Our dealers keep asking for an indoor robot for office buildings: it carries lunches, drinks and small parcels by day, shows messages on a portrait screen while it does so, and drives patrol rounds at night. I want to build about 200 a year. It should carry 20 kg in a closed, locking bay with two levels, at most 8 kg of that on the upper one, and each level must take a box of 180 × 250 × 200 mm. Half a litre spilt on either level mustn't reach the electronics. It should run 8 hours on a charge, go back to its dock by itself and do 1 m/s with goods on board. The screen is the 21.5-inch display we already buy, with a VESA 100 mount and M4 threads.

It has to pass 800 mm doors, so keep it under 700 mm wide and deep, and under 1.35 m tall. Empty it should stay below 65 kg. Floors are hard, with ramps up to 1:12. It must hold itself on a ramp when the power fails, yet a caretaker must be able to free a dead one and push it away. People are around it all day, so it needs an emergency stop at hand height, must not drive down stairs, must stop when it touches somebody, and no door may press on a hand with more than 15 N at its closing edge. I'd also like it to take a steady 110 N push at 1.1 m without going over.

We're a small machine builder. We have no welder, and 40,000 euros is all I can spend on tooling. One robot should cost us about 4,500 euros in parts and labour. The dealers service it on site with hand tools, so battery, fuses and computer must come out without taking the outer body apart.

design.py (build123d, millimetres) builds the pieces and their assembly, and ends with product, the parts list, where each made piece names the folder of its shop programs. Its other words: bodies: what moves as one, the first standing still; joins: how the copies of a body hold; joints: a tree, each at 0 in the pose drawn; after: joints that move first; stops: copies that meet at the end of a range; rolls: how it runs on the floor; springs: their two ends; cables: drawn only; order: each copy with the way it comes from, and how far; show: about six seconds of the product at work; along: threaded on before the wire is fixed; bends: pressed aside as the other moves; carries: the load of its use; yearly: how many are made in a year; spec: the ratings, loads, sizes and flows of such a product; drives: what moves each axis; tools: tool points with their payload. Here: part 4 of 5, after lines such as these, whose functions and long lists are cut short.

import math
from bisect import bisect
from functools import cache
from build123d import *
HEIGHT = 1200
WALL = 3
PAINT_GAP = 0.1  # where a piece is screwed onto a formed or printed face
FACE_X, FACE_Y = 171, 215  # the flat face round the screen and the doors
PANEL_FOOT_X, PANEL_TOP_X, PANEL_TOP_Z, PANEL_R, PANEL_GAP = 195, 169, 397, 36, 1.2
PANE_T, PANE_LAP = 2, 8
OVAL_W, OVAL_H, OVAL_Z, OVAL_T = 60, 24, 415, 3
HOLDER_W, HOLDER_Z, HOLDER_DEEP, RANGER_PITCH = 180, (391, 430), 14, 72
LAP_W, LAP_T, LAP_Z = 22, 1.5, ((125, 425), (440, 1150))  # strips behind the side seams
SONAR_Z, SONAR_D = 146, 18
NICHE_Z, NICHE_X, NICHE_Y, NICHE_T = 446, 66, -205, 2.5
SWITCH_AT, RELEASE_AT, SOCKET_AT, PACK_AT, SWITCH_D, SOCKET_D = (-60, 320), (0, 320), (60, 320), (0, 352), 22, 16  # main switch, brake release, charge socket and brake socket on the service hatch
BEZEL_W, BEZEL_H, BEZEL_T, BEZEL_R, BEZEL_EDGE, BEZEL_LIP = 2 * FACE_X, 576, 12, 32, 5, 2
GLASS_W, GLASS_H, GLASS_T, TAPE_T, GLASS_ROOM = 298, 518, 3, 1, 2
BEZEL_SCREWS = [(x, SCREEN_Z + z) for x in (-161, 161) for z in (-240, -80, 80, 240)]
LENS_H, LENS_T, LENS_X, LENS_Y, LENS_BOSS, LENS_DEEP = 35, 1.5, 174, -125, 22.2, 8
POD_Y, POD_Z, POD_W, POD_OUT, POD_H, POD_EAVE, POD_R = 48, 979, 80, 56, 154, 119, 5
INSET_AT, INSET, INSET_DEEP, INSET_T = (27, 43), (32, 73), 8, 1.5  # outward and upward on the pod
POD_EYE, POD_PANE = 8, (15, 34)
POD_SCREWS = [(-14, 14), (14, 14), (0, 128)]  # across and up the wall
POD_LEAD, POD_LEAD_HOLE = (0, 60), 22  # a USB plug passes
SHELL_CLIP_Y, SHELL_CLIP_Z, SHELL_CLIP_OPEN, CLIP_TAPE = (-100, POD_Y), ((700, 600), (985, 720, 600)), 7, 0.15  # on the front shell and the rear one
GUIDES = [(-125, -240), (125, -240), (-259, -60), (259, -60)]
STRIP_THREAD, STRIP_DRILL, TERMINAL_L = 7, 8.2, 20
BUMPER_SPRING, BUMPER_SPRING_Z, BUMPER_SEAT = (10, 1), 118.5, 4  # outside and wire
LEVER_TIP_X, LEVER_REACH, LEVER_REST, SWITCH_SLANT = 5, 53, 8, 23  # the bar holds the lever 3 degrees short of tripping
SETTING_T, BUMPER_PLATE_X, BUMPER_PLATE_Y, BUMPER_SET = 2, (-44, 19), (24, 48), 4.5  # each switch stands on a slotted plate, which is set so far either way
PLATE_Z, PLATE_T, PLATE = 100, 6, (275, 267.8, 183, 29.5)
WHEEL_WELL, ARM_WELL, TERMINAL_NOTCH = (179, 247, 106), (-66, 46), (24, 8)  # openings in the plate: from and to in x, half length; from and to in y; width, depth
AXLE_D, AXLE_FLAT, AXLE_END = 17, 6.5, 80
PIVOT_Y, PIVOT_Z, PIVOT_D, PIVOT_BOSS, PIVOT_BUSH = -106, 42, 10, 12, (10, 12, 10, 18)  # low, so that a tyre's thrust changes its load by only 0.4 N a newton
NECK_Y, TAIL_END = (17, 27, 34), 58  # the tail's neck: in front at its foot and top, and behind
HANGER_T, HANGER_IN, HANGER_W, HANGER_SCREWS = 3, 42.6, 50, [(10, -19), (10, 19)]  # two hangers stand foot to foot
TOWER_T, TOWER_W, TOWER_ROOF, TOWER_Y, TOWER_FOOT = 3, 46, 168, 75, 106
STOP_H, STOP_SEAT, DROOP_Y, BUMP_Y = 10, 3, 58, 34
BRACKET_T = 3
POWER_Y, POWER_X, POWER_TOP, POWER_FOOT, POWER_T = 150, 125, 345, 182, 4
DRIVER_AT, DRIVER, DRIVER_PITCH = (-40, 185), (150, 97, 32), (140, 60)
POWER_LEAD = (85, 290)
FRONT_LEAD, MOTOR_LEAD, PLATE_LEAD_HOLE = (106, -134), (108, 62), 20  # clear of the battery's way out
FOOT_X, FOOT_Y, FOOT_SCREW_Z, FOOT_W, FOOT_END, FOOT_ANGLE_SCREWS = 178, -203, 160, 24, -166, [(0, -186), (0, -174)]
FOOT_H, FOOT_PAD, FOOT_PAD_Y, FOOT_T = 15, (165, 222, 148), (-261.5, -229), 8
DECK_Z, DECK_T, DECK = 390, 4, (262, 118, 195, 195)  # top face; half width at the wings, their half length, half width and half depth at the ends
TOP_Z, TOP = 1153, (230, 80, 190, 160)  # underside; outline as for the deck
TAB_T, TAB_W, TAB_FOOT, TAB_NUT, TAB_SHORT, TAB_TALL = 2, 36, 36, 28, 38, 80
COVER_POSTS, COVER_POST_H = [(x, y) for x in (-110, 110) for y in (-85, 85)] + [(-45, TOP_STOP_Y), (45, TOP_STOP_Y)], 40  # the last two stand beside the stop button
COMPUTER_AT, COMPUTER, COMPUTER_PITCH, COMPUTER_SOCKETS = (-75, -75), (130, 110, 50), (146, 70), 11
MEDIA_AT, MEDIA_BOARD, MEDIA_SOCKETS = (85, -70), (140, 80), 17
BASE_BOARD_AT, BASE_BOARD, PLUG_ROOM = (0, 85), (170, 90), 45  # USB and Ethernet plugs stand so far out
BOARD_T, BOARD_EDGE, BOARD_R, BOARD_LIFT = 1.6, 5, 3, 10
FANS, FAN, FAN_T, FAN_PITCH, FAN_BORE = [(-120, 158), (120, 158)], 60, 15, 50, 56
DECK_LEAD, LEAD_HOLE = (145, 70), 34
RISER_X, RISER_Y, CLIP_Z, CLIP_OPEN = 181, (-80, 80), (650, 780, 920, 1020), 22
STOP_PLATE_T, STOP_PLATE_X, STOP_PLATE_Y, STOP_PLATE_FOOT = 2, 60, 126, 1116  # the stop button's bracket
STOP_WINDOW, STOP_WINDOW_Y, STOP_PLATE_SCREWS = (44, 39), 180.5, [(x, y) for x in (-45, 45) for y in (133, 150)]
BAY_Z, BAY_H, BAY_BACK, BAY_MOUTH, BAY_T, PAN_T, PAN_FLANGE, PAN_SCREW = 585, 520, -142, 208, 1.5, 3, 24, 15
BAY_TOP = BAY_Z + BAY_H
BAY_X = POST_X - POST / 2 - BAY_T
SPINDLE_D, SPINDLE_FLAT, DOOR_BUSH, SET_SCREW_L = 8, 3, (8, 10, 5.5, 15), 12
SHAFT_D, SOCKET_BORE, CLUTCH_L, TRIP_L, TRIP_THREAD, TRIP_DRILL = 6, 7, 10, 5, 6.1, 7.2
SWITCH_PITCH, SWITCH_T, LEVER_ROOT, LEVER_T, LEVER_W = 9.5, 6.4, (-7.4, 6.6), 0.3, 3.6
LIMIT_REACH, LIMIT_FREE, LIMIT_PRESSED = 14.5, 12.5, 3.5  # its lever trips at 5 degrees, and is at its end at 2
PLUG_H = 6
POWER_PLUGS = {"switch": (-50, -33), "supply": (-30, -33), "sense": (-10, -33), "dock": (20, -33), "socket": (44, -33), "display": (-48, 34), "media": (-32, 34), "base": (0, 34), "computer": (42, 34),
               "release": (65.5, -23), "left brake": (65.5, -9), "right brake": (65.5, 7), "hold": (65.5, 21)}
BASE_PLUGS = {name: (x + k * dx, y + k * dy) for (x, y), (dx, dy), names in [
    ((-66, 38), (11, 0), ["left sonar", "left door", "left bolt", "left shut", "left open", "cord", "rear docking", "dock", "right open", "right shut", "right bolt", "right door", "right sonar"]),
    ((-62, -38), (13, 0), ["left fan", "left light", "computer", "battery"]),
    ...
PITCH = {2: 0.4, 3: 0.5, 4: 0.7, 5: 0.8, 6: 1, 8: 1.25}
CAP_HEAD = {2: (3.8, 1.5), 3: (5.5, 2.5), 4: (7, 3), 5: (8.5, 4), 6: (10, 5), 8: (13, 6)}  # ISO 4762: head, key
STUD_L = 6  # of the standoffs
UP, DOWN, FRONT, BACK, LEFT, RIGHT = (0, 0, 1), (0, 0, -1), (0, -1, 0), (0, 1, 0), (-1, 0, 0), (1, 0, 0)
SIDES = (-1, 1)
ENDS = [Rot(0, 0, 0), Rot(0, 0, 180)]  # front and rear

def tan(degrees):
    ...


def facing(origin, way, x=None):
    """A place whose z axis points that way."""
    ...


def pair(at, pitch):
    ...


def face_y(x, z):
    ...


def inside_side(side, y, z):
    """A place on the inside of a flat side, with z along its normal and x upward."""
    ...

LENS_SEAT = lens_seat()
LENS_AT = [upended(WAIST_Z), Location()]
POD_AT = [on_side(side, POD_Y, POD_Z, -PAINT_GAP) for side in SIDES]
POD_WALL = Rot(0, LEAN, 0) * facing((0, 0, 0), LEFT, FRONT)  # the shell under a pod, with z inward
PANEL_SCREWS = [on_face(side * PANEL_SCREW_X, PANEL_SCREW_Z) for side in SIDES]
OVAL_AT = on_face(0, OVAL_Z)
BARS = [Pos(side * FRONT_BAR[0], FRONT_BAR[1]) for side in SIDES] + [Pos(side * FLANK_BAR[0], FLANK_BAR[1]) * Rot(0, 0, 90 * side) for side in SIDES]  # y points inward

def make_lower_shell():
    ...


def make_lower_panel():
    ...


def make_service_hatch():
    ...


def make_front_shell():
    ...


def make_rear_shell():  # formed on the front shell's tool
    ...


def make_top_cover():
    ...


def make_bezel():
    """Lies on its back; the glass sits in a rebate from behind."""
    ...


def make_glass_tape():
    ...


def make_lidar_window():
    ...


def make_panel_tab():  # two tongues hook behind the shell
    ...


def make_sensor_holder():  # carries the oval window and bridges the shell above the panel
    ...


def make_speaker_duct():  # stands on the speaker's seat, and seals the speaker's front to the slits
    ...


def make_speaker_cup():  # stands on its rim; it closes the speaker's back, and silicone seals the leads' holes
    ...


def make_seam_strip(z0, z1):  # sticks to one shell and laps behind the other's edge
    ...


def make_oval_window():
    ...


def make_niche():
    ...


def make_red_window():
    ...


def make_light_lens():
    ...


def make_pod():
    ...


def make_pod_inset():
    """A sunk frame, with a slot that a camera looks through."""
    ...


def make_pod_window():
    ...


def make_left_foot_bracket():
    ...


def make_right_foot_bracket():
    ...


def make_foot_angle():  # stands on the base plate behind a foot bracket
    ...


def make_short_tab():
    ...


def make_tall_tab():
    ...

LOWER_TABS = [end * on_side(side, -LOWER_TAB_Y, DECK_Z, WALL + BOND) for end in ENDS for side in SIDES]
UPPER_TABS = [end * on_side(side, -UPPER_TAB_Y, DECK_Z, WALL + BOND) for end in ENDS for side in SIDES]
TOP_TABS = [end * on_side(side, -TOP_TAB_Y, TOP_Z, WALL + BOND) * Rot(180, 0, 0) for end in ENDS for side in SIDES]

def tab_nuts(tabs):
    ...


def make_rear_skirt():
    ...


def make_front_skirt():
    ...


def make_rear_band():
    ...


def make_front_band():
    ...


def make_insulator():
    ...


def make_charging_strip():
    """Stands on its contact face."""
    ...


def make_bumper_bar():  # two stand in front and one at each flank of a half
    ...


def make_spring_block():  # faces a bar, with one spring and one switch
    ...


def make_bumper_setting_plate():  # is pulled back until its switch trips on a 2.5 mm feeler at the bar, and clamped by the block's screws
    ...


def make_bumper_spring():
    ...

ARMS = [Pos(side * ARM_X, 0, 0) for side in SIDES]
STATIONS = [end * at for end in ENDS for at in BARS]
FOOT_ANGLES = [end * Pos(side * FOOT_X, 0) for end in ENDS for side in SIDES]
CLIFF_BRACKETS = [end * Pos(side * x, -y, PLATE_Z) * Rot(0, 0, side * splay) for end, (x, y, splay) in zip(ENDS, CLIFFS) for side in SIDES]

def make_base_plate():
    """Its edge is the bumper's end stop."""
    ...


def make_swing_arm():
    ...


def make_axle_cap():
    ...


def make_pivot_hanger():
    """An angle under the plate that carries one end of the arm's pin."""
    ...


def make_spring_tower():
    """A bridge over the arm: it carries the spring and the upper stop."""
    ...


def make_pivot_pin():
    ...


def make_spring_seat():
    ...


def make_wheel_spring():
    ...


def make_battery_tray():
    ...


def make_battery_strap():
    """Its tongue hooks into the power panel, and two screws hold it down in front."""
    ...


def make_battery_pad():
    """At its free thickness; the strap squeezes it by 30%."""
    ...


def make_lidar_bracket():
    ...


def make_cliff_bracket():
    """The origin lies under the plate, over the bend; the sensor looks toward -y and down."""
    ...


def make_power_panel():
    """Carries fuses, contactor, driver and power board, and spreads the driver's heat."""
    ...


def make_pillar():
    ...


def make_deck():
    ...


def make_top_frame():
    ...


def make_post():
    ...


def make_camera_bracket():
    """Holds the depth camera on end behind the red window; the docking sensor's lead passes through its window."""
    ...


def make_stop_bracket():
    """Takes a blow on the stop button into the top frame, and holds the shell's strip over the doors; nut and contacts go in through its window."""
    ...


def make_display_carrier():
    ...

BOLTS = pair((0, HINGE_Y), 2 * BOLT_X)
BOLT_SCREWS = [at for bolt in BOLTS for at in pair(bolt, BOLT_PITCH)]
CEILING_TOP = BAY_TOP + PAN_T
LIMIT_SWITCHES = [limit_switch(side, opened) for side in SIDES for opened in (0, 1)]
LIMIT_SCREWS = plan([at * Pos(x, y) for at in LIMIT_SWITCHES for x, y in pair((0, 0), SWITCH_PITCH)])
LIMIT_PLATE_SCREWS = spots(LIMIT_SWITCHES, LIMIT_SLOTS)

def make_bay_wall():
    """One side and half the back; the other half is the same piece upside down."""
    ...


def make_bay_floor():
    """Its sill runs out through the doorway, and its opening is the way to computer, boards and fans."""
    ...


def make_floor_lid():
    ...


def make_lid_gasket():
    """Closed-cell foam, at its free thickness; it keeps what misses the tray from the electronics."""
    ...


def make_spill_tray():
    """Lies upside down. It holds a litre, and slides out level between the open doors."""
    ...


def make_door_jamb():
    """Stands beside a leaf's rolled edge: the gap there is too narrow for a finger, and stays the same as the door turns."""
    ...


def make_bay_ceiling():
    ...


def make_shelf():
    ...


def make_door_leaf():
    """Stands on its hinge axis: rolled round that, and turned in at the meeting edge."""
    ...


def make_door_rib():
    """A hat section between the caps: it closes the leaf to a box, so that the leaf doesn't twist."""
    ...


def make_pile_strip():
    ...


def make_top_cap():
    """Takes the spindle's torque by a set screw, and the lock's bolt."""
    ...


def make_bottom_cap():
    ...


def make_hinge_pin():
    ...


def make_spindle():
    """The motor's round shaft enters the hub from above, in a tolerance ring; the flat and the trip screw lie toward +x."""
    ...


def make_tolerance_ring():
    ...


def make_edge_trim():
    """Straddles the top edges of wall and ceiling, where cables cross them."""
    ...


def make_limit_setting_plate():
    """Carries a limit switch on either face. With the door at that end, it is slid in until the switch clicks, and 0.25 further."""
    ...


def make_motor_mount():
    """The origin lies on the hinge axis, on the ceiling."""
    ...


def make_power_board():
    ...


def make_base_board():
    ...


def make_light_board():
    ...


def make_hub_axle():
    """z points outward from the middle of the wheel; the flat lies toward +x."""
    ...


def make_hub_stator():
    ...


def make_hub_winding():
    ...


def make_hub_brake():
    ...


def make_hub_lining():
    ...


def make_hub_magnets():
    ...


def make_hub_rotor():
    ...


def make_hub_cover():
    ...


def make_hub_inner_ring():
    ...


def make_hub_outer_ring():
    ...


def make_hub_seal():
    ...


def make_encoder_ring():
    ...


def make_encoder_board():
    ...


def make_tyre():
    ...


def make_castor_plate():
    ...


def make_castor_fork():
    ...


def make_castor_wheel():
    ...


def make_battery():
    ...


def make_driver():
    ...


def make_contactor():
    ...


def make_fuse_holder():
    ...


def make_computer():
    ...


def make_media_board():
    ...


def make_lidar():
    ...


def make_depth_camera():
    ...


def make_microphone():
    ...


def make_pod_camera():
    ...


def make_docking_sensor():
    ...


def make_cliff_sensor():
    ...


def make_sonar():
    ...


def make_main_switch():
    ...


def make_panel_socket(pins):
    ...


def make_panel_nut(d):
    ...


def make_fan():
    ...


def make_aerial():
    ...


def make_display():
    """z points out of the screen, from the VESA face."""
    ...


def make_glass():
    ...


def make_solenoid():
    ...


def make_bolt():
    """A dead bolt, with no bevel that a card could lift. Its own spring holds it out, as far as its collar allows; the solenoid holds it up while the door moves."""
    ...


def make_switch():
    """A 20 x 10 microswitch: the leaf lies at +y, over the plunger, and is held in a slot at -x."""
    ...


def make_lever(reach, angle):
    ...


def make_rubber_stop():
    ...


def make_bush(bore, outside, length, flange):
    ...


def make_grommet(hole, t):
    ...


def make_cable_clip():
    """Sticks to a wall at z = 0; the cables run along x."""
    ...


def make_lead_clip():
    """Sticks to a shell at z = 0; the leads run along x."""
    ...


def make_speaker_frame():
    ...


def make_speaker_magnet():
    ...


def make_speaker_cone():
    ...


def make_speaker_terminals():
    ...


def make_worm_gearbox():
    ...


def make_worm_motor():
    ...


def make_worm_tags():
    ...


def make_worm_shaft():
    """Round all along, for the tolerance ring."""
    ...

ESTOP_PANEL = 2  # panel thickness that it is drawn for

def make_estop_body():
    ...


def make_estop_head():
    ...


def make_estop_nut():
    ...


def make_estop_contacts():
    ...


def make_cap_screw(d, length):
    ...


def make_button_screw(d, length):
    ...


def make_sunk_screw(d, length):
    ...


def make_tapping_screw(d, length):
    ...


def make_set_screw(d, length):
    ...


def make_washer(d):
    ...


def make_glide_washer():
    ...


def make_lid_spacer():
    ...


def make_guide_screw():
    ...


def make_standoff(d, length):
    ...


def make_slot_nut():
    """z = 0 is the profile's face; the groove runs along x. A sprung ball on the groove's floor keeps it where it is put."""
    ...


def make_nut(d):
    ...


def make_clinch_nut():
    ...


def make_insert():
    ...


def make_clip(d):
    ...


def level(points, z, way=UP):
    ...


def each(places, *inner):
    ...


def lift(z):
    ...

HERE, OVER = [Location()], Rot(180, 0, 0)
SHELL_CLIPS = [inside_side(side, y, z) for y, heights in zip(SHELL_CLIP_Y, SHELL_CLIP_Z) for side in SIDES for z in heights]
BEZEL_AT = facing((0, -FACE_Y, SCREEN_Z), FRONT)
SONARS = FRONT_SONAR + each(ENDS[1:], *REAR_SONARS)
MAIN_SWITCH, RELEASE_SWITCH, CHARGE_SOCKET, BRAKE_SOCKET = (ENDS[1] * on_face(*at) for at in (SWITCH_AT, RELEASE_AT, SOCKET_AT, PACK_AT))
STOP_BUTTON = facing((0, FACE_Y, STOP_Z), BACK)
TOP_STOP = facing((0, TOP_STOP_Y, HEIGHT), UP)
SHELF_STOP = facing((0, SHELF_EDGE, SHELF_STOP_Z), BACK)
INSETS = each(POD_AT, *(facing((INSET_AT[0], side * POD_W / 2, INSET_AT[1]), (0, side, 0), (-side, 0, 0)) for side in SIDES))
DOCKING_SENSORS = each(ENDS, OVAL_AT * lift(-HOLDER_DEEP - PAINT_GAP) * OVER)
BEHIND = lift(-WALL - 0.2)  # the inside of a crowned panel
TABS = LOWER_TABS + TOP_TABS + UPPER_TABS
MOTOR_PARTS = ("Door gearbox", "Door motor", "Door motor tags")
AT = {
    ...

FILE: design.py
    "Limit switch": LIMIT_SWITCHES, "Limit switch screw": level(LIMIT_SCREWS, CEILING_TOP + SETTING_T + SWITCH_T),
    "Limit setting plate": [lift(-(SWITCH_T + SETTING_T) / 2) * at for at in LIMIT_SWITCHES], "Setting screw, thread lock": level(LIMIT_PLATE_SCREWS, CEILING_TOP + SETTING_T),
    "Shut switch lever": each(LIMIT_SWITCHES[::2], Pos(*LEVER_ROOT)), "Open switch lever": each(LIMIT_SWITCHES[1::2], Pos(*LEVER_ROOT)),  # the shut doors press the first
    "Lock solenoid": level(BOLTS, CEILING_TOP), "Lock bolt": level(BOLTS, CEILING_TOP), "Solenoid screw": level(BOLT_SCREWS, CEILING_TOP + 2),
    "Lower shell": ENDS, "Lower panel": HERE, "Service hatch": ENDS[1:], "Panel tab": ENDS, "Panel screw": each(ENDS, *PANEL_SCREWS), "Lidar window": HERE,
    "Left foot bracket": ENDS, "Right foot bracket": ENDS, "Panel insert": each(each(ENDS, *PANEL_SCREWS), lift(-WALL - 0.4)),
    "Foot screw": each(FOOT_ANGLES, facing((0, FOOT_Y - FOOT_T, FOOT_SCREW_Z), FRONT)), "Lower seam strip": ENDS, "Upper seam strip": ENDS, "Lead clip": SHELL_CLIPS,
    "Sensor holder": ENDS, "Oval window": each(ENDS, OVAL_AT * lift(-OVAL_T)), "Docking sensor": DOCKING_SENSORS,

    "Docking sensor screw": each(DOCKING_SENSORS, *(Pos(x, y, 2) for x, y in pair((0, 0), RANGER_PITCH))),
    "Sonar": SONARS, "Sonar nut": each(SONARS, BEHIND), "Main switch": [MAIN_SWITCH], "Main switch nut": [MAIN_SWITCH * BEHIND],
    "Brake release switch": [RELEASE_SWITCH], "Brake release switch nut": [RELEASE_SWITCH * BEHIND], "Charge socket": [CHARGE_SOCKET], "Charge socket nut": [CHARGE_SOCKET * BEHIND],
    "Brake socket": [BRAKE_SOCKET], "Brake socket nut": [BRAKE_SOCKET * BEHIND],
    "Short shell tab": LOWER_TABS + TOP_TABS, "Tall shell tab": UPPER_TABS, "Clinch nut": tab_nuts(TABS) + [SHELF_STOP * lift(-BAY_T) * OVER] + each(ARMS, Pos(0, BUMP_Y, TOWER_ROOF + TOWER_T))
    + each(FOOT_ANGLES, facing((0, FOOT_Y + BRACKET_T, FOOT_SCREW_Z), BACK)),
    "Shell screw": each(TABS, Pos(-TAB_NUT, 0, -DECK_T) * OVER),
    "Front shell": HERE, "Rear shell": ENDS[1:], "Bezel": [BEZEL_AT], "Bezel screw": [facing((x, WALL - FACE_Y, z), BACK) for x, z in BEZEL_SCREWS],
    "Glass tape": [BEZEL_AT * lift(BEZEL_T - BEZEL_LIP - TAPE_T)], "Screen glass": [BEZEL_AT * lift(BEZEL_T - BEZEL_LIP - TAPE_T - GLASS_T)],
    "Niche": HERE, "Red window": [Pos(0, NICHE_Y + PANE_T, 0)], "Light lens": LENS_AT, "Light board": each(LENS_AT, LENS_SEAT * lift(-LENS_DEEP - BOARD_T - 0.1)),
    "Pod": POD_AT, "Pod inset": INSETS, "Pod window": each(INSETS, Pos(0, POD_EYE, 0.1 - INSET_DEEP)), "Pod camera": each(INSETS, Pos(0, POD_EYE, -INSET_DEEP - INSET_T - 0.1)),
    "Pod screw": each(POD_AT, *(POD_WALL * Pos(x, y, WALL + PAINT_GAP) for x, y in POD_SCREWS)),
    **{name: [STOP_BUTTON, TOP_STOP] for name in ("Stop button", "Stop button head", "Stop button contacts")},
    "Stop button nut": [STOP_BUTTON * lift(ESTOP_PANEL - WALL - STOP_PLATE_T), TOP_STOP * lift(ESTOP_PANEL - WALL)],
    "Stop bracket": HERE, "Stop bracket screw": level(STOP_PLATE_SCREWS, TOP_Z + DECK_T + STOP_PLATE_T),
    "Cable clip": [facing((side * (BAY_X + BAY_T), y, z), (side, 0, 0), UP) for side in SIDES for y in RISER_Y for z in CLIP_Z],
    "Edge trim": [Pos(side * (BAY_X + (BAY_T - PAN_T) / 2), 0, BAY_TOP + PAN_FLANGE) for side in SIDES],
    "Cover standoff": level(COVER_POSTS, TOP_Z + DECK_T), "Top cover": HERE, "Cover screw": level(COVER_POSTS, HEIGHT + PAINT_GAP),
}
AT["Stop screw"] = each(AT["Rubber stop"], lift(STOP_SEAT))

if __name__ == "__main__":
    assembly = Compound(children=[
        *[at * make_lower_shell() for at in AT["Lower shell"]],  # Lower shell
        *[at * make_front_shell() for at in AT["Front shell"]],  # Front shell
        *[at * make_rear_shell() for at in AT["Rear shell"]],  # Rear shell
        *[at * make_lower_panel() for at in AT["Lower panel"]],  # Lower panel
        *[at * make_service_hatch() for at in AT["Service hatch"]],  # Service hatch
        *[at * make_top_cover() for at in AT["Top cover"]],  # Top cover
        *[at * make_bezel() for at in AT["Bezel"]],  # Bezel
        *[at * make_glass_tape() for at in AT["Glass tape"]],  # Glass tape
        *[at * make_lidar_window() for at in AT["Lidar window"]],  # Lidar window
        *[at * make_panel_tab() for at in AT["Panel tab"]],  # Panel tab
        *[at * make_sensor_holder() for at in AT["Sensor holder"]],  # Sensor holder
        *[at * make_oval_window() for at in AT["Oval window"]],  # Oval window
        *[at * make_niche() for at in AT["Niche"]],  # Niche
        *[at * make_red_window() for at in AT["Red window"]],  # Red window
        *[at * make_light_lens() for at in AT["Light lens"]],  # Light lens
        *[at * make_pod() for at in AT["Pod"]],  # Pod
        *[at * make_pod_inset() for at in AT["Pod inset"]],  # Pod inset
        *[at * make_pod_window() for at in AT["Pod window"]],  # Pod window
        *[at * make_left_foot_bracket() for at in AT["Left foot bracket"]],  # Left foot bracket
        *[at * make_right_foot_bracket() for at in AT["Right foot bracket"]],  # Right foot bracket
        *[at * make_foot_angle() for at in AT["Foot angle"]],  # Foot angle
        *[at * make_short_tab() for at in AT["Short shell tab"]],  # Short shell tab
        *[at * make_tall_tab() for at in AT["Tall shell tab"]],  # Tall shell tab
        *[at * make_front_skirt() for at in AT["Front bumper skirt"]],  # Front bumper skirt
        *[at * make_rear_skirt() for at in AT["Rear bumper skirt"]],  # Rear bumper skirt
        *[at * make_front_band() for at in AT["Front bumper band"]],  # Front bumper band
        *[at * make_rear_band() for at in AT["Rear bumper band"]],  # Rear bumper band
        *[at * make_insulator() for at in AT["Contact insulator"]],  # Contact insulator
        *[at * make_charging_strip() for at in AT["Charging strip"]],  # Charging strip
        *[at * make_bumper_bar() for at in AT["Bumper bar"]],  # Bumper bar
        *[at * make_spring_block() for at in AT["Spring block"]],  # Spring block
        *[at * make_bumper_spring() for at in AT["Bumper spring"]],  # Bumper spring
        *[at * make_base_plate() for at in AT["Base plate"]],  # Base plate
        *[at * make_swing_arm() for at in AT["Swing arm"]],  # Swing arm
        *[at * make_axle_cap() for at in AT["Axle cap"]],  # Axle cap
        *[at * make_pivot_hanger() for at in AT["Pivot hanger"]],  # Pivot hanger
        *[at * make_spring_tower() for at in AT["Spring tower"]],  # Spring tower
        *[at * make_pivot_pin() for at in AT["Pivot pin"]],  # Pivot pin
        *[at * make_spring_seat() for at in AT["Spring seat"]],  # Spring seat
        *[at * make_wheel_spring() for at in AT["Wheel spring"]],  # Wheel spring
        *[at * make_battery_tray() for at in AT["Battery tray"]],  # Battery tray
        *[at * make_battery_strap() for at in AT["Battery strap"]],  # Battery strap
        *[at * make_battery_pad() for at in AT["Battery pad"]],  # Battery pad
        *[at * make_lidar_bracket() for at in AT["Lidar bracket"]],  # Lidar bracket
        *[at * make_cliff_bracket() for at in AT["Cliff bracket"]],  # Cliff bracket
        *[at * make_power_panel() for at in AT["Power panel"]],  # Power panel
        *[at * make_pillar() for at in AT["Pillar"]],  # Pillar
        *[at * make_deck() for at in AT["Deck"]],  # Deck
        *[at * make_top_frame() for at in AT["Top frame"]],  # Top frame
        *[at * make_post() for at in AT["Post"]],  # Post
        *[at * make_camera_bracket() for at in AT["Camera bracket"]],  # Camera bracket
        *[at * make_display_carrier() for at in AT["Display carrier"]],  # Display carrier
        *[at * make_bay_wall() for at in AT["Bay wall"]],  # Bay wall
        *[at * make_bay_floor() for at in AT["Bay floor"]],  # Bay floor
        *[at * make_bay_ceiling() for at in AT["Bay ceiling"]],  # Bay ceiling
        *[at * make_shelf() for at in AT["Shelf"]],  # Shelf
        *[at * make_floor_lid() for at in AT["Floor lid"]],  # Floor lid
        *[at * make_spill_tray() for at in AT["Spill tray"]],  # Spill tray
        *[at * make_door_jamb() for at in AT["Door jamb"]],  # Door jamb
        *[at * make_door_leaf() for at in AT["Door leaf"]],  # Door leaf
        *[at * make_door_rib() for at in AT["Door rib"]],  # Door rib
        *[at * make_top_cap() for at in AT["Door top cap"]],  # Door top cap
        *[at * make_bottom_cap() for at in AT["Door bottom cap"]],  # Door bottom cap
        *[at * make_hinge_pin() for at in AT["Hinge pin"]],  # Hinge pin
        *[at * make_spindle() for at in AT["Door spindle"]],  # Door spindle
        *[at * make_motor_mount() for at in AT["Motor mount"]],  # Motor mount
        *[at * make_limit_setting_plate() for at in AT["Limit setting plate"]],  # Limit setting plate
        *[at * make_bumper_setting_plate() for at in AT["Bumper setting plate"]],  # Bumper setting plate
        *[at * make_stop_bracket() for at in AT["Stop bracket"]],  # Stop bracket
        *[at * make_lid_gasket() for at in AT["Lid gasket"]],  # Lid gasket
        *[at * make_speaker_duct() for at in AT["Speaker duct"]],  # Speaker duct
        *[at * make_speaker_cup() for at in AT["Speaker cup"]],  # Speaker cup
        *[at * make_power_board() for at in AT["Power board"]],  # Power board
        *[at * make_base_board() for at in AT["Base board"]],  # Base board
        *[at * make_light_board() for at in AT["Light board"]],  # Light board
        *[at * make_hub_axle() for at in AT["Hub axle"]],  # Hub axle
        *[at * make_hub_stator() for at in AT["Hub stator"]],  # Hub stator
        *[at * make_hub_winding() for at in AT["Hub winding"]],  # Hub winding
        *[at * make_hub_brake() for at in AT["Hub brake"]],  # Hub brake
        *[at * make_hub_lining() for at in AT["Hub brake lining"]],  # Hub brake lining
        *[at * make_hub_magnets() for at in AT["Hub magnets"]],  # Hub magnets
        *[at * make_hub_rotor() for at in AT["Hub rotor"]],  # Hub rotor
        *[at * make_hub_cover() for at in AT["Hub cover"]],  # Hub cover
        *[at * make_hub_inner_ring() for at in AT["Hub bearing inner ring"]],  # Hub bearing inner ring
        *[at * make_hub_outer_ring() for at in AT["Hub bearing outer ring"]],  # Hub bearing outer ring
        *[at * make_hub_seal() for at in AT["Hub seal"]],  # Hub seal
        *[at * make_encoder_ring() for at in AT["Wheel encoder ring"]],  # Wheel encoder ring
        *[at * make_encoder_board() for at in AT["Wheel encoder board"]],  # Wheel encoder board
        *[at * make_tyre() for at in AT["Tyre"]],  # Tyre
        *[at * make_castor_plate() for at in AT["Castor plate"]],  # Castor plate
        *[at * make_castor_fork() for at in AT["Castor fork"]],  # Castor fork
        *[at * make_castor_wheel() for at in AT["Castor wheel"]],  # Castor wheel
        *[at * make_battery() for at in AT["Battery"]],  # Battery
        *[at * make_driver() for at in AT["Motor driver"]],  # Motor driver
        *[at * make_contactor() for at in AT["Contactor"]],  # Contactor
        *[at * make_fuse_holder() for at in AT["Main fuse"]],  # Main fuse
        *[at * make_fuse_holder() for at in AT["Branch fuse"]],  # Branch fuse
        *[at * make_computer() for at in AT["Computer"]],  # Computer
        *[at * make_media_board() for at in AT["Media board"]],  # Media board
        *[at * make_lidar() for at in AT["Lidar"]],  # Lidar
        *[at * make_depth_camera() for at in AT["Depth camera"]],  # Depth camera
        *[at * make_microphone() for at in AT["Microphone"]],  # Microphone
        *[at * make_pod_camera() for at in AT["Pod camera"]],  # Pod camera
        *[at * make_docking_sensor() for at in AT["Docking sensor"]],  # Docking sensor
        *[at * make_cliff_sensor() for at in AT["Cliff sensor"]],  # Cliff sensor
        *[at * make_speaker_frame() for at in AT["Speaker frame"]],  # Speaker frame
        *[at * make_speaker_magnet() for at in AT["Speaker magnet"]],  # Speaker magnet
        *[at * make_speaker_cone() for at in AT["Speaker cone"]],  # Speaker cone
        *[at * make_speaker_terminals() for at in AT["Speaker terminals"]],  # Speaker terminals
        *[at * make_fan() for at in AT["Fan"]],  # Fan
        *[at * make_aerial() for at in AT["Aerial"]],  # Aerial
        *[at * make_display() for at in AT["Display"]],  # Display
        *[at * make_glass() for at in AT["Screen glass"]],  # Screen glass
        *[at * make_worm_gearbox() for at in AT["Door gearbox"]],  # Door gearbox
        *[at * make_worm_motor() for at in AT["Door motor"]],  # Door motor
        *[at * make_worm_tags() for at in AT["Door motor tags"]],  # Door motor tags
        *[at * make_worm_shaft() for at in AT["Door motor shaft"]],  # Door motor shaft
        *[at * make_solenoid() for at in AT["Lock solenoid"]],  # Lock solenoid
        *[at * make_bolt() for at in AT["Lock bolt"]],  # Lock bolt
        *[at * make_switch() for at in AT["Bumper switch"]],  # Bumper switch
        *[at * make_lever(LEVER_REACH, LEVER_REST) for at in AT["Bumper switch lever"]],  # Bumper switch lever
        *[at * make_switch() for at in AT["Limit switch"]],  # Limit switch
        *[at * make_lever(LIMIT_REACH, LIMIT_PRESSED) for at in AT["Shut switch lever"]],  # Shut switch lever
        *[at * make_lever(LIMIT_REACH, LIMIT_FREE) for at in AT["Open switch lever"]],  # Open switch lever
        *[at * make_sonar() for at in AT["Sonar"]],  # Sonar
        *[at * make_panel_nut(SONAR_D) for at in AT["Sonar nut"]],  # Sonar nut
        *[at * make_main_switch() for at in AT["Main switch"]],  # Main switch
        *[at * make_panel_nut(SWITCH_D) for at in AT["Main switch nut"]],  # Main switch nut
        *[at * make_main_switch() for at in AT["Brake release switch"]],  # Brake release switch
        *[at * make_panel_nut(SWITCH_D) for at in AT["Brake release switch nut"]],  # Brake release switch nut
        *[at * make_panel_socket(3) for at in AT["Charge socket"]],  # Charge socket
        *[at * make_panel_nut(SOCKET_D) for at in AT["Charge socket nut"]],  # Charge socket nut
        *[at * make_panel_socket(2) for at in AT["Brake socket"]],  # Brake socket
        *[at * make_panel_nut(SOCKET_D) for at in AT["Brake socket nut"]],  # Brake socket nut
        *[at * make_estop_body() for at in AT["Stop button"]],  # Stop button
        *[at * make_estop_head() for at in AT["Stop button head"]],  # Stop button head
        *[at * make_estop_nut() for at in AT["Stop button nut"]],  # Stop button nut
        *[at * make_estop_contacts() for at in AT["Stop button contacts"]],  # Stop button contacts
        *[at * make_cable_clip() for at in AT["Cable clip"]],  # Cable clip
        *[at * make_lead_clip() for at in AT["Lead clip"]],  # Lead clip
        *[at * make_seam_strip(*LAP_Z[0]) for at in AT["Lower seam strip"]],  # Lower seam strip
        *[at * make_seam_strip(*LAP_Z[1]) for at in AT["Upper seam strip"]],  # Upper seam strip
        *[at * make_rubber_stop() for at in AT["Rubber stop"]],  # Rubber stop
        *[at * make_grommet(PLATE_LEAD_HOLE, PLATE_T) for at in AT["Plate grommet"]],  # Plate grommet
        *[at * make_edge_trim() for at in AT["Edge trim"]],  # Edge trim
        *[at * make_pile_strip() for at in AT["Pile strip"]],  # Pile strip
        *[at * make_tolerance_ring() for at in AT["Tolerance ring"]],  # Tolerance ring
        *[at * make_grommet(LEAD_HOLE, DECK_T) for at in AT["Large grommet"]],  # Large grommet
        *[at * make_bush(*PIVOT_BUSH) for at in AT["Pivot bush"]],  # Pivot bush
        *[at * make_bush(*DOOR_BUSH) for at in AT["Door bush"]],  # Door bush
        *[at * make_guide_screw() for at in AT["Guide screw"]],  # Guide screw
        *[at * make_glide_washer() for at in AT["Glide washer"]],  # Glide washer
        *[at * make_lid_spacer() for at in AT["Lid spacer"]],  # Lid spacer
        *[at * make_slot_nut() for at in AT["Slot nut"]],  # Slot nut
        *[at * make_standoff(3, BOARD_LIFT) for at in AT["Board standoff"]],  # Board standoff
        *[at * make_standoff(3, TERMINAL_L) for at in AT["Strip terminal"]],  # Strip terminal
        *[at * make_standoff(4, COVER_POST_H) for at in AT["Cover standoff"]],  # Cover standoff
        *[at * make_cap_screw(8, 25) for at in AT["Clamp screw"]],  # Clamp screw
        *[at * make_cap_screw(6, 10) for at in AT["Castor screw"]],  # Castor screw
        *[at * make_cap_screw(6, 16) for at in AT["Pillar screw"]],  # Pillar screw
        *[at * make_cap_screw(5, 16) for at in AT["Post screw"]],  # Post screw
        *[at * make_cap_screw(5, 8) for at in AT["Tower screw"]],  # Tower screw
        *[at * make_cap_screw(5, 8) for at in AT["Hanger screw"]],  # Hanger screw
        *[at * make_button_screw(5, 10) for at in AT["Strap screw"]],  # Strap screw
        *[at * make_button_screw(5, 10) for at in AT["Power panel screw"]],  # Power panel screw
        *[at * make_button_screw(5, 10) for at in AT["Bay screw"]],  # Bay screw
        *[at * make_button_screw(5, 8) for at in AT["Tray screw"]],  # Tray screw
        *[at * make_button_screw(5, 8) for at in AT["Shelf screw"]],  # Shelf screw
        *[at * make_button_screw(5, 8) for at in AT["Carrier screw"]],  # Carrier screw
        *[at * make_cap_screw(4, 8) for at in AT["Wall screw"]],  # Wall screw
        *[at * make_cap_screw(4, 8) for at in AT["Stop screw"]],  # Stop screw
        *[at * make_cap_screw(4, 8) for at in AT["Lidar bracket screw"]],  # Lidar bracket screw
        *[at * make_cap_screw(4, 8) for at in AT["Cliff bracket screw"]],  # Cliff bracket screw
        *[at * make_cap_screw(4, 8) for at in AT["Foot angle screw"]],  # Foot angle screw
        *[at * make_cap_screw(4, 8) for at in AT["Power gear screw, thread lock"]],  # Power gear screw, thread lock
        *[at * make_cap_screw(4, 8) for at in AT["Computer screw"]],  # Computer screw
        *[at * make_cap_screw(4, 8) for at in AT["Camera bracket screw"]],  # Camera bracket screw
        *[at * make_cap_screw(4, 8) for at in AT["Stop bracket screw"]],  # Stop bracket screw
        *[at * make_cap_screw(4, TRIP_L) for at in AT["Trip screw"]],  # Trip screw
        *[at * make_cap_screw(3, 12) for at in AT["Seat screw"]],  # Seat screw
        *[at * make_cap_screw(4, 30) for at in AT["Block screw, thread lock"]],  # Block screw, thread lock
        *[at * make_cap_screw(4, 20) for at in AT["Fan screw"]],  # Fan screw
        *[at * make_button_screw(4, 8) for at in AT["Shell screw"]],  # Shell screw
        *[at * make_button_screw(4, 10) for at in AT["Display screw"]],  # Display screw
        *[at * make_button_screw(4, 10) for at in AT["Cover screw"]],  # Cover screw
        *[at * make_button_screw(4, 10) for at in AT["Panel screw"]],  # Panel screw
        *[at * make_button_screw(4, 16) for at in AT["Foot screw"]],  # Foot screw
        *[at * make_button_screw(3, 6) for at in AT["Board screw"]],  # Board screw
        *[at * make_button_screw(3, 6) for at in AT["Cliff sensor screw"]],  # Cliff sensor screw
        *[at * make_button_screw(3, 6) for at in AT["Camera screw"]],  # Camera screw
        *[at * make_button_screw(3, 6) for at in AT["Door motor screw, thread lock"]],  # Door motor screw, thread lock
        *[at * make_button_screw(3, 5) for at in AT["Mount screw, thread lock"]],  # Mount screw, thread lock
        *[at * make_button_screw(3, 5) for at in AT["Solenoid screw"]],  # Solenoid screw
        *[at * make_button_screw(3, 5) for at in AT["Setting screw, thread lock"]],  # Setting screw, thread lock
        *[at * make_button_screw(3, 5) for at in AT["Terminal screw"]],  # Terminal screw
        *[at * make_button_screw(3, 8) for at in AT["Lidar screw"]],  # Lidar screw
        *[at * make_button_screw(3, 16) for at in AT["Strip screw"]],  # Strip screw
        *[at * make_cap_screw(2, 8) for at in AT["Limit switch screw"]],  # Limit switch screw
        *[at * make_cap_screw(2, 8) for at in AT["Bumper switch screw"]],  # Bumper switch screw
        *[at * make_sunk_screw(6, 16) for at in AT["Pillar foot screw"]],  # Pillar foot screw
        *[at * make_sunk_screw(3, 8) for at in AT["Lid screw"]],  # Lid screw
        *[at * make_tapping_screw(2.9, 9.5) for at in AT["Bezel screw"]],  # Bezel screw
        *[at * make_tapping_screw(2.9, 9.5) for at in AT["Pod screw"]],  # Pod screw
        *[at * make_tapping_screw(2.9, 9.5) for at in AT["Jamb screw"]],  # Jamb screw
        *[at * make_tapping_screw(2.9, 9.5) for at in AT["Docking sensor screw"]],  # Docking sensor screw
        *[at * make_tapping_screw(2.9, 9.5) for at in AT["Speaker screw"]],  # Speaker screw
        *[at * make_set_screw(5, SET_SCREW_L) for at in AT["Door set screw"]],  # Door set screw
        *[at * make_washer(6) for at in AT["Castor washer"]],  # Castor washer
        *[at * make_washer(4) for at in AT["Block washer"]],  # Block washer
        *[at * make_nut(4) for at in AT["Wall nut"]],  # Wall nut
        *[at * make_clinch_nut() for at in AT["Clinch nut"]],  # Clinch nut
        *[at * make_insert() for at in AT["Panel insert"]],  # Panel insert
        *[at * make_clip(PIVOT_D) for at in AT["Pivot clip"]],  # Pivot clip
        *[at * make_clip(SPINDLE_D) for at in AT["Hinge clip"]],  # Hinge clip
    ])


def copies(*names, part=0, of=1):
    """The copies of these pieces, or one of so many equal shares of them."""
    return [f"{name}-{k}" for name in names for k in range(len(AT[name]) * part // of + 1, len(AT[name]) * (part + 1) // of + 1)]


def half(k, *names):
    """The left or front copies for 0, the right or rear ones for 1."""
    return copies(*names, part=k, of=2)


def place_of(copy):
    name, _, number = copy.rpartition("-")
    return AT[name][int(number) - 1]


def point(at, inner=(0, 0, 0)):
    return [round(v, 2) for v in (at * Pos(*inner)).position]


def way_of(at, inner=UP):
    return [round(v, 4) for v in (at * Pos(*inner)).position - at.position]


def put(names, way=UP, travel=60, **more):
    return [{"put": [names] if isinstance(names, str) else names, "from": list(way), "travel": travel, **more}]


def along(names, travel=30, inner=UP):
    """Each copy comes in along its own axis; parallel ones share a step."""
    ways = {}
    for name in names:
        ways.setdefault(tuple(way_of(place_of(name), inner)), []).append(name)
    return [step for way, some in ways.items() for step in put(some, way, travel)]


def group(name, first, *steps):
    return [{"group": name, "steps": [{"put": [first] if isinstance(first, str) else first}, *(step for some in steps for step in some)]}]


def made(name, material, finish, **more):
    return {name: {"folder": name.lower().replace(" ", "_"), "material": material, "finish": finish, **more}}


def bought(name, what, material, finish, grams, *threads, **more):
    return {name: {"bought": what, "material": material, "finish": finish, "grams": grams, **({"threads": list(threads)} if threads else {}), **more}}


def standard(what, *names):
    return {name: {"bought": what} for name in names}


def thread(male, d, z0, z1, at=(0, 0), pitch=None):
    return {"male": male, "d": d, "pitch": pitch or PITCH[d], "from": [*at, z0], "to": [*at, z1]}


def standoff(name, d, length, grams):
    what = f"male-female hexagon standoff M{d} x {length} + {STUD_L}, {CAP_HEAD[d][0]} across flats, brass"
    return bought(name, what, "brass", "brass", grams, thread(True, d, -1.5 * PITCH[d], -STUD_L), thread(False, d, length, length - 2 * d))


def panel_part(name, what, material, finish, grams, d, pitch, length):
    return bought(name, what, material, finish, grams, thread(True, d, 0, -length, pitch=pitch)) | bought(f"{name} nut", f"panel nut M{d} x {pitch}", "brass", "nickel", 4, thread(False, d, 0, -3, pitch=pitch))


WHITE, BLACK, SMOKED, STEEL, ALUMINIUM = "white paint", "black plastic", "#101214 plastic", "mild steel S235", "aluminium 5052-H32"
HUB_MOTOR = "brushless hub motor 24 V 150 W, 5 N m, 15 N m peak, 170 x 50 solid tyre, Hall sensors, 1024-line encoder and spring-applied brake 4 N m 24 V 6 W"
CASTOR = "swivel castor, top plate 77 x 67, 75 x 25 polyurethane, 24 mm trail, 75 kg"
DOOR_MOTOR = "worm gear motor 12 V 10 rpm, 1 N m, 46 x 32, round shaft 6 mm"
LOCK = "solenoid lock with round dead bolt 12 V 5 W, stroke 8, spring return"
LONG_SWITCH, LIMIT_SWITCH = "microswitch 20 x 10 with 55 mm leaf lever, 5 A", "microswitch 20 x 10 with 16 mm leaf lever, 5 A"
SPEAKER = "full-range loudspeaker 52 x 52 x 32, 8 ohm, 5 W"
STOP_UNIT = "emergency stop button 22 mm, 40 mm head, twist release, 2 NC"
SIDE_NAMES, END_NAMES = ("left", "right"), ("front", "rear")
CASTOR_NAMES = [f"{end} {side} castor" for end in END_NAMES for side in SIDE_NAMES]
HUB_FIXED = ("Hub axle", "Hub stator", "Hub winding", "Hub brake", "Wheel encoder board", "Hub bearing inner ring")
HUB_TURNING = ("Hub rotor", "Hub magnets", "Hub brake lining", "Hub cover", "Hub seal", "Wheel encoder ring", "Hub bearing outer ring", "Tyre")
DOOR_PARTS = ("Door leaf", "Door rib", "Door top cap", "Door bottom cap", "Hinge pin", "Hinge clip", "Door spindle", "Door set screw", "Trip screw", "Tolerance ring", "Door motor shaft")


def drive_steps(k):
    """The arm comes up through the plate, and then back until its tail lies over the lower stop."""
    side, n, out = SIDE_NAMES[k], k + 1, (SIDES[k], 0, 0)
    return [
        {"put": half(k, "Pivot hanger"), "path": [[0, HANGER_W / 2, 0], [0, 0, -100]]}, *along(half(k, "Hanger screw")),
        *group(f"{side} drive", f"Swing arm-{n}", along(half(k, "Pivot bush")), put(half(k, *HUB_FIXED, *HUB_TURNING), DOWN, 150), put(f"Axle cap-{n}", DOWN, 20), along(half(k, "Clamp screw"))),
        {"put": [f"@{side} drive"], "path": [[0, ARM_WELL[1] - TAIL_END - 2, 0], [0, 0, -190]]}, *put(f"Pivot pin-{n}", out), *along([f"Pivot clip-{n}"], 20, LEFT), *put(f"Wheel spring-{n}"),
        *group(f"{side} tower", f"Spring tower-{n}", along([f"Clinch nut-{n + 13}"], 10), along([f"Spring seat-{n}", f"Rubber stop-{n + 2}"], 70), along([f"Seat screw-{n}", f"Stop screw-{n + 2}"], 70)),
        *put(f"@{side} tower", UP, 80), *along(half(k, "Tower screw")),
    ]


def castor_steps(name):
    """Washers and screws come up beside the axle's nuts, those on the left of each fork and then those on its right."""
    return [{"put": [copy for k, copy in enumerate(copies(name)) if SIDES[k // 2 % 2] == s], "path": [[0, 0, -20], [5 * s, 0, 0], [0, 0, -100]]} for s in SIDES]


def station_steps(n):
    """A block comes down behind its bar, and then forward with its spring; the switch follows on its plate."""
    share, block, switch = dict(part=n - 1, of=len(STATIONS)), f"spring block {n}", f"bumper switch {n}"
    behind = [way_of(STATIONS[n - 1], (0, BUMPER_SEAT + 2, 0)), [0, 0, 60]]
    return [*group(block, f"Spring block-{n}", along([f"Bumper spring-{n}"])), {"put": [f"@{block}"], "path": behind},
            *group(switch, f"Bumper setting plate-{n}", put([f"Bumper switch-{n}", f"Bumper switch lever-{n}"]), along(copies("Bumper switch screw", **share))), {"put": [f"@{switch}"], "path": behind},
            *along(copies("Block washer", **share)), *along(copies("Block screw, thread lock", **share), 40)]


def bumper_steps(k):
    end, out, washers = END_NAMES[k], (0, SIDES[k], 0), half(k, "Glide washer")
    contacts = [put("@charging contacts", FRONT), along(copies("Terminal screw"))] if k == 0 else []
    return [
        *group(f"{end} bumper", f"{end.title()} bumper skirt-1", put(f"{end.title()} bumper band-1", out, 320), put(half(k, "Bumper bar")), *contacts),
        *put(washers[:len(GUIDES)]), *put(f"@{end} bumper", out, 320), *put(washers[len(GUIDES):]), *along(half(k, "Guide screw")),
        *(step for n in range(len(BARS)) for step in station_steps(k * len(BARS) + n + 1)),
    ]


def corner_steps(n):
    """A cliff sensor under the plate, and a foot angle on it."""
    share = dict(part=n - 1, of=len(CLIFF_BRACKETS))
    return [*group(f"cliff sensor {n}", f"Cliff bracket-{n}", along([f"Cliff sensor-{n}"]), along(copies("Cliff sensor screw", **share))), *put(f"@cliff sensor {n}", DOWN),
            *along(copies("Cliff bracket screw", **share)),
            *group(f"foot angle {n}", f"Foot angle-{n}", along([f"Clinch nut-{n + 15}"], 10)), *put(f"@foot angle {n}"), *along(copies("Foot angle screw", **share))]


def limit_steps(n):
    """A limit switch on its plate; it is set once the door's drive is in."""
    share, name, lever = dict(part=n - 1, of=len(LIMIT_SWITCHES)), f"limit switch {n}", f"{'Shut' if n % 2 else 'Open'} switch lever-{(n + 1) // 2}"
    return [*group(name, f"Limit setting plate-{n}", put([f"Limit switch-{n}", lever]), along(copies("Limit switch screw", **share))), *put(f"@{name}"),
            *along(copies("Setting screw, thread lock", **share))]


def door_steps(k):
    side, n = SIDE_NAMES[k], k + 1
    return [
        *group(f"{side} door", f"Door leaf-{n}", put(f"Door rib-{n}", FRONT), put(f"Door top cap-{n}"), put(f"Door bottom cap-{n}", DOWN), along(copies("Pile strip") if k == 0 else []),
               along([f"Door set screw-{n}"], 20)),  # only started here; it is tightened on the spindle's flat with the door open
        *put(f"@{side} door", BACK), *along([f"Hinge pin-{n}"]), *put(f"Hinge clip-{n}", FRONT, 30),
        *group(f"{side} spindle", f"Door spindle-{n}", put(f"Tolerance ring-{n}", UP, 20), along([f"Trip screw-{n}"], 15)),
        *group(f"{side} door drive", half(k, *MOTOR_PARTS, "Door motor shaft"), put(f"Motor mount-{n}", DOWN), along(half(k, "Door motor screw, thread lock")), put(f"@{side} spindle", DOWN)),
        *put(f"@{side} door drive", UP, 90), *along(half(k, "Mount screw, thread lock")),
    ]


def tab_steps(first, names):
    """Nuts are pressed into the tabs, and the tabs are bonded to a shell."""
    pairs = [(name, f"Clinch nut-{first + k}") for k, name in enumerate(names)]
    return [step for name, nut in pairs for step in group(f"{name} with nut", name, along([nut], 10))], [step for name, _ in pairs for step in put(f"@{name} with nut", way_of(place_of(name), LEFT), 30)]


def upper_shell_steps(k, *fittings):
    end, out = END_NAMES[k], (0, SIDES[k], 0)
    top, top_in = tab_steps(5 + 2 * k, [f"Short shell tab-{5 + 2 * k + i}" for i in (0, 1)])
    low, low_in = tab_steps(9 + 2 * k, half(k, "Tall shell tab"))
    clips = along([copy for copy in copies("Lead clip") if place_of(copy).position.Y * SIDES[k] > 0])
    return [*top, *low, *group(f"{end} shell", f"{end.title()} shell-1", top_in, low_in, put(f"Upper seam strip-{k + 1}", (SIDES[k], 0, 0)), clips, *fittings), *put(f"@{end} shell", out, 300),
            *along([f"Shell screw-{first + 2 * k + i}" for first in (5, 9) for i in (0, 1)])]

def lower_shell_steps(k):
    end, n, out, inward = END_NAMES[k], k + 1, (0, SIDES[k], 0), (0, -SIDES[k], 0)
    tabs, tabs_in = tab_steps(1 + 2 * k, [f"Short shell tab-{1 + 2 * k + i}" for i in (0, 1)])
    return [
        *tabs, *group(f"{end} lower shell", f"Lower shell-{n}", put(f"Sensor holder-{n}", inward), tabs_in, put(half(k, "Left foot bracket", "Right foot bracket"), inward), along(half(k, "Panel insert")),
                      put(f"Lower seam strip-{n}", (SIDES[k], 0, 0)), along([f"Oval window-{n}", f"Docking sensor-{n}"]), along(half(k, "Docking sensor screw"))),
        *put(f"@{end} lower shell", out, 320), *along([f"Shell screw-{1 + 2 * k + i}" for i in (0, 1)]), *along(half(k, "Foot screw")),
    ]


def panel_steps(k, first, *fittings):
    """The tongues go up behind the shell, then the foot swings in."""
    name, s = f"{END_NAMES[k]} panel", SIDES[k]
    swing = {"at": [0, -s * face_y(0, PANEL_TOP_Z), PANEL_TOP_Z], "axis": [s, 0, 0], "angle": 14}
    return [*group(name, first, put(f"Panel tab-{k + 1}", (0, -s, 0)), *fittings),
            {"put": [f"@{name}"], "turn": swing, "path": [[0, 5 * s, -22], [0, 120 * s, 0]]}, *along(half(k, "Panel screw"))]


def pod_steps(k):
    return group(f"{SIDE_NAMES[k]} pod", f"Pod-{k + 1}", along(half(k, "Pod inset")), along(half(k, "Pod window")), put(half(k, "Pod camera"), way_of(POD_AT[k], LEFT)))


# ======== Cables

BEND = 3.6  # radius, in diameters


def lead(d, finish, *corners, start="chassis"):
    """A cable along straight runs and round bends; its first run belongs to the body that it starts on."""
    corners = [Vector(c) for c in corners]
    ways = [(b - a).normalized() for a, b in zip(corners, corners[1:])]
    through = [(corners[0], ways[0])]
    for corner, a, b in zip(corners[1:], ways, ways[1:]):
        back = BEND * d * tan(a.get_angle(b) / 2)
        through += [(corner - a * back, a), (corner + b * back, b)]
    through.append((corners[-1], ways[-1]))
    return {"d": d, "finish": finish, "through": [[start if k < 2 else "chassis", [round(v, 2) for v in at], [round(v, 4) for v in way]] for k, (at, way) in enumerate(through)]}


def leaving(copy, terminal, way, run):
    """A terminal of a copy, and a corner straight out from it."""
    at = place_of(copy)
    return [point(at, terminal), point(at, Vector(terminal) + Vector(way) * run)]


def to_base(plug, z):
    """Down from height z into a socket of the base board."""
    x, y, top = point(place_of("Base board-1"), (*BASE_PLUGS[plug], BOARD_T + PLUG_H))
    return [(x, y, z), (x, y, top)]


def from_power(plug, run, pin=0):
    """Out of a socket of the power board; a single core goes to its pin, -1 for plus and 1 for minus."""
    x, y = POWER_PLUGS[plug]
    return leaving("Power board-1", (x + 2 * pin, y, BOARD_T + PLUG_H), UP, run)


def slack(start, stop, y, z):
    """A hanging loop behind a panel, so that this comes off with its leads on."""
    return [(start, y, z), (stop, y, z)]


def to_computer(socket, z):
    """Down to a socket's height, and straight in over the length of a plug."""
    x, y = COMPUTER_AT[0] + COMPUTER_SOCKETS * socket, COMPUTER_AT[1] + COMPUTER[1] / 2 + 3
    return [(x, y + PLUG_ROOM + 8, z), (x, y + PLUG_ROOM + 8, DECK_Z + 14), (x, y, DECK_Z + 14)]


def to_media(socket, z):
    x, y, middle = MEDIA_AT[0] + MEDIA_SOCKETS * socket, MEDIA_AT[1] + MEDIA_BOARD[1] / 2, DECK_Z + BOARD_LIFT + 6
    return [(x, y + PLUG_ROOM + 12, z), (x, y + PLUG_ROOM + 12, middle), (x, y, middle)]


def trunk(side, lane, y, z, top):
    """From the front or the rear of the lower room, along a side and up through the deck."""
    x, rise = side * DECK_LEAD[0] + 5 * lane[0], DECK_LEAD[1] + 5 * lane[1]
    return [(x, y, z), (x, rise, z), (x, rise, top)]


def riser(side, end, lane, top, foot):
    """Down through the clips on the bay's wall."""
    x, y = side * RISER_X + 6 * lane[0], RISER_Y[end] + 6 * lane[1]
    return [(x, y, top), (x, y, foot)]


def down_shell(side, end, lane):
    """Down a shell's side, through its clips."""
    clips = SHELL_CLIP_Z[end]
    heights = sorted({*clips, *((900, 835, 775) if end else ())}, reverse=True)
    return [point(inside_side(side, SHELL_CLIP_Y[end], z), (0, 1.5 * lane, SHELL_CLIP_OPEN / 2 + 1.5)) for z in (clips[0] + 20, *heights[1:-1], clips[-1] - 20)]


def through_plate(at, side, lane, low, high):
    x, y = side * at[0] + lane[0], at[1] + lane[1]
    return [(x, y, low), (x, y, high)]


def through_panel(lane, y):
    x, z = POWER_LEAD[0] + 5 * lane[0], POWER_LEAD[1] + 5 * lane[1]
    return [(x, POWER_Y - 35, z), (x, y, z)]


def driver_terminal(x, row, run):
    return leaving("Motor driver-1", (x, row * (DRIVER[1] / 2 - 6), 18), UP, run)[::-1]


def switch_tag(n, x):
    return leaving(f"Bumper switch-{n}", (x, -9.3, 0), FRONT, 9)


def side_cables(k):
    """What each side has: wheel motor, door drive, pod, light, fan, aerial and two cliff sensors."""
    s, n, side = SIDES[k], k + 1, SIDE_NAMES[k]
    to_driver = [(-140, 100, 227.5), (-140, 195, 227.5)] if k == 0 else through_panel((1, -1), 195)
    lamp = leaving(f"Light board-{n}", (0, 0, 0), DOWN, 10)
    pod_hole = [point(POD_AT[k] * POD_WALL, (POD_LEAD[0] + i * 2, POD_LEAD[1], z)) for i in SIDES for z in (-14, 14)]
    return [
        lead(6, "black rubber", *leaving(f"Hub axle-{n}", (0, 0, -AXLE_END), DOWN, 24), *through_plate(MOTOR_LEAD, s, (0, -3), 68, 227.5), *to_driver, *driver_terminal(-42 * s, 1, 27), start=f"{side} arm"),
        lead(3.5, "grey rubber", *leaving(f"Door motor tags-{n}", (-70.5, 8, -12.5), LEFT, 38), *riser(s, 1, (0, 1), 1138.5, 520), *to_base(f"{side} door", 520)),
        lead(3, "grey rubber", *leaving(f"Lock solenoid-{n}", (0, -10, 20), FRONT, 90), *riser(s, 1, (-s, 1), 1143, 510), *to_base(f"{side} bolt", 510)),
        lead(2.5, "grey rubber", *leaving(f"Limit switch-{2 * k + 1}", (0.8, -9.3, 0), FRONT, 6), (s * 154, 140, 1116), (s * 151, 95, 1118), (s * 150, 80, 1136), *riser(s, 1, (s, 0), 1136, 500), *to_base(f"{side} shut", 500)),
        lead(2.5, "grey rubber", *leaving(f"Limit switch-{2 * k + 2}", (0.8, -9.3, 0), FRONT, 16), (s * 86, 74, 1134), *riser(s, 1, (0, -1), 1134, 490), *to_base(f"{side} open", 490)),
        *(lead(2.2, "black rubber", *leaving(copy, (0, 0, -9), DOWN, 16), *pod_hole[2 * i:2 * i + 2], *down_shell(s, 1, -SIDES[i]), (s * 225, POD_Y, 530 + 8 * i), *to_computer(4 * k + i - 3, 530 + 8 * i))
          for i, copy in enumerate(half(k, "Pod camera")[::-s])),
        lead(2.5, "grey rubber", *lamp, (*lamp[1][:2], 790), (s * 203, -140, 765), *down_shell(s, 0, 0), (s * 225, -85, 460), *to_base(f"{side} light", 460)),
        *(lead(1.4, finish, *(Vector(p) + Vector(x, 0, 0) for p in (*leaving(f"Fan-{n}", (0, -FAN / 2, 8), FRONT, 12), (FANS[k][0], 112, 422), *to_base(f"{side} fan", 422))))
          for x, finish in ((1.2, "red rubber"), (-1.2, "black rubber"))),
        lead(2.5, "black rubber", *leaving(f"Aerial-{n}", (0, -24, 5), FRONT, 15), (s * 40, -60, 1178), (s * 5, -60, 1178), (s * 5, -60 + 4 * s, 1138 + 3 * s), *riser(-1, 0, (1, k - 1), 1138 + 3 * s, 490 + 6 * k),
             *to_computer(k - 5, 490 + 6 * k)),
        lead(3, "grey rubber", *leaving(f"Cliff sensor-{n}", (0, -6.5, 7), FRONT, 14), (s * 180, -138, 76), *through_plate(FRONT_LEAD, s, (s * 4, 0), 84, 240), *trunk(s, (0, -2), -100, 240, 440),
             *to_base(f"front {side} cliff", 440)),
        lead(3, "grey rubber", *leaving(f"Cliff sensor-{4 - k}", (0, -6.5, 7), FRONT, 12), (s * 95, 175, 66), (s * 102, 125, 84), *through_plate(MOTOR_LEAD, s, (0, 4.5), 84, 185), *trunk(s, (-s, -2), 0, 215, 432)[1:],
             *to_base(f"rear {side} cliff", 432)),
    ]


def bumper_cables(k):
    """The four switches of a half lie in series; each link has two cores, out and back."""
    end, (left, right, left_flank, right_flank) = END_NAMES[k], range(4 * k + 1, 4 * k + 5)
    by = lambda *corners: [point(ENDS[k], corner) for corner in corners]
    return [
        lead(2, "grey rubber", *switch_tag(left_flank, 8), *by((-170, -125, 140), (-135, -160, 140)), *switch_tag(left, -8)[::-1]),
        lead(2, "grey rubber", *switch_tag(left, 8), *by((-92, -166, 122), (48, -164, 122)), *switch_tag(right, -8)[::-1]),
        lead(2, "grey rubber", *switch_tag(right, 8), *by((110, -178, 130), (150, -152, 140), (170, -166, 140)), *switch_tag(right_flank, -8)[::-1]),
        lead(2.5, "grey rubber", *switch_tag(left_flank, -8), *by((-192, -102, 190)), *trunk(SIDES[k], (2 * SIDES[k], 0), 102 * SIDES[k] + 10 * k, 258, 446), *to_base(f"{end} bumper", 446)),
    ]
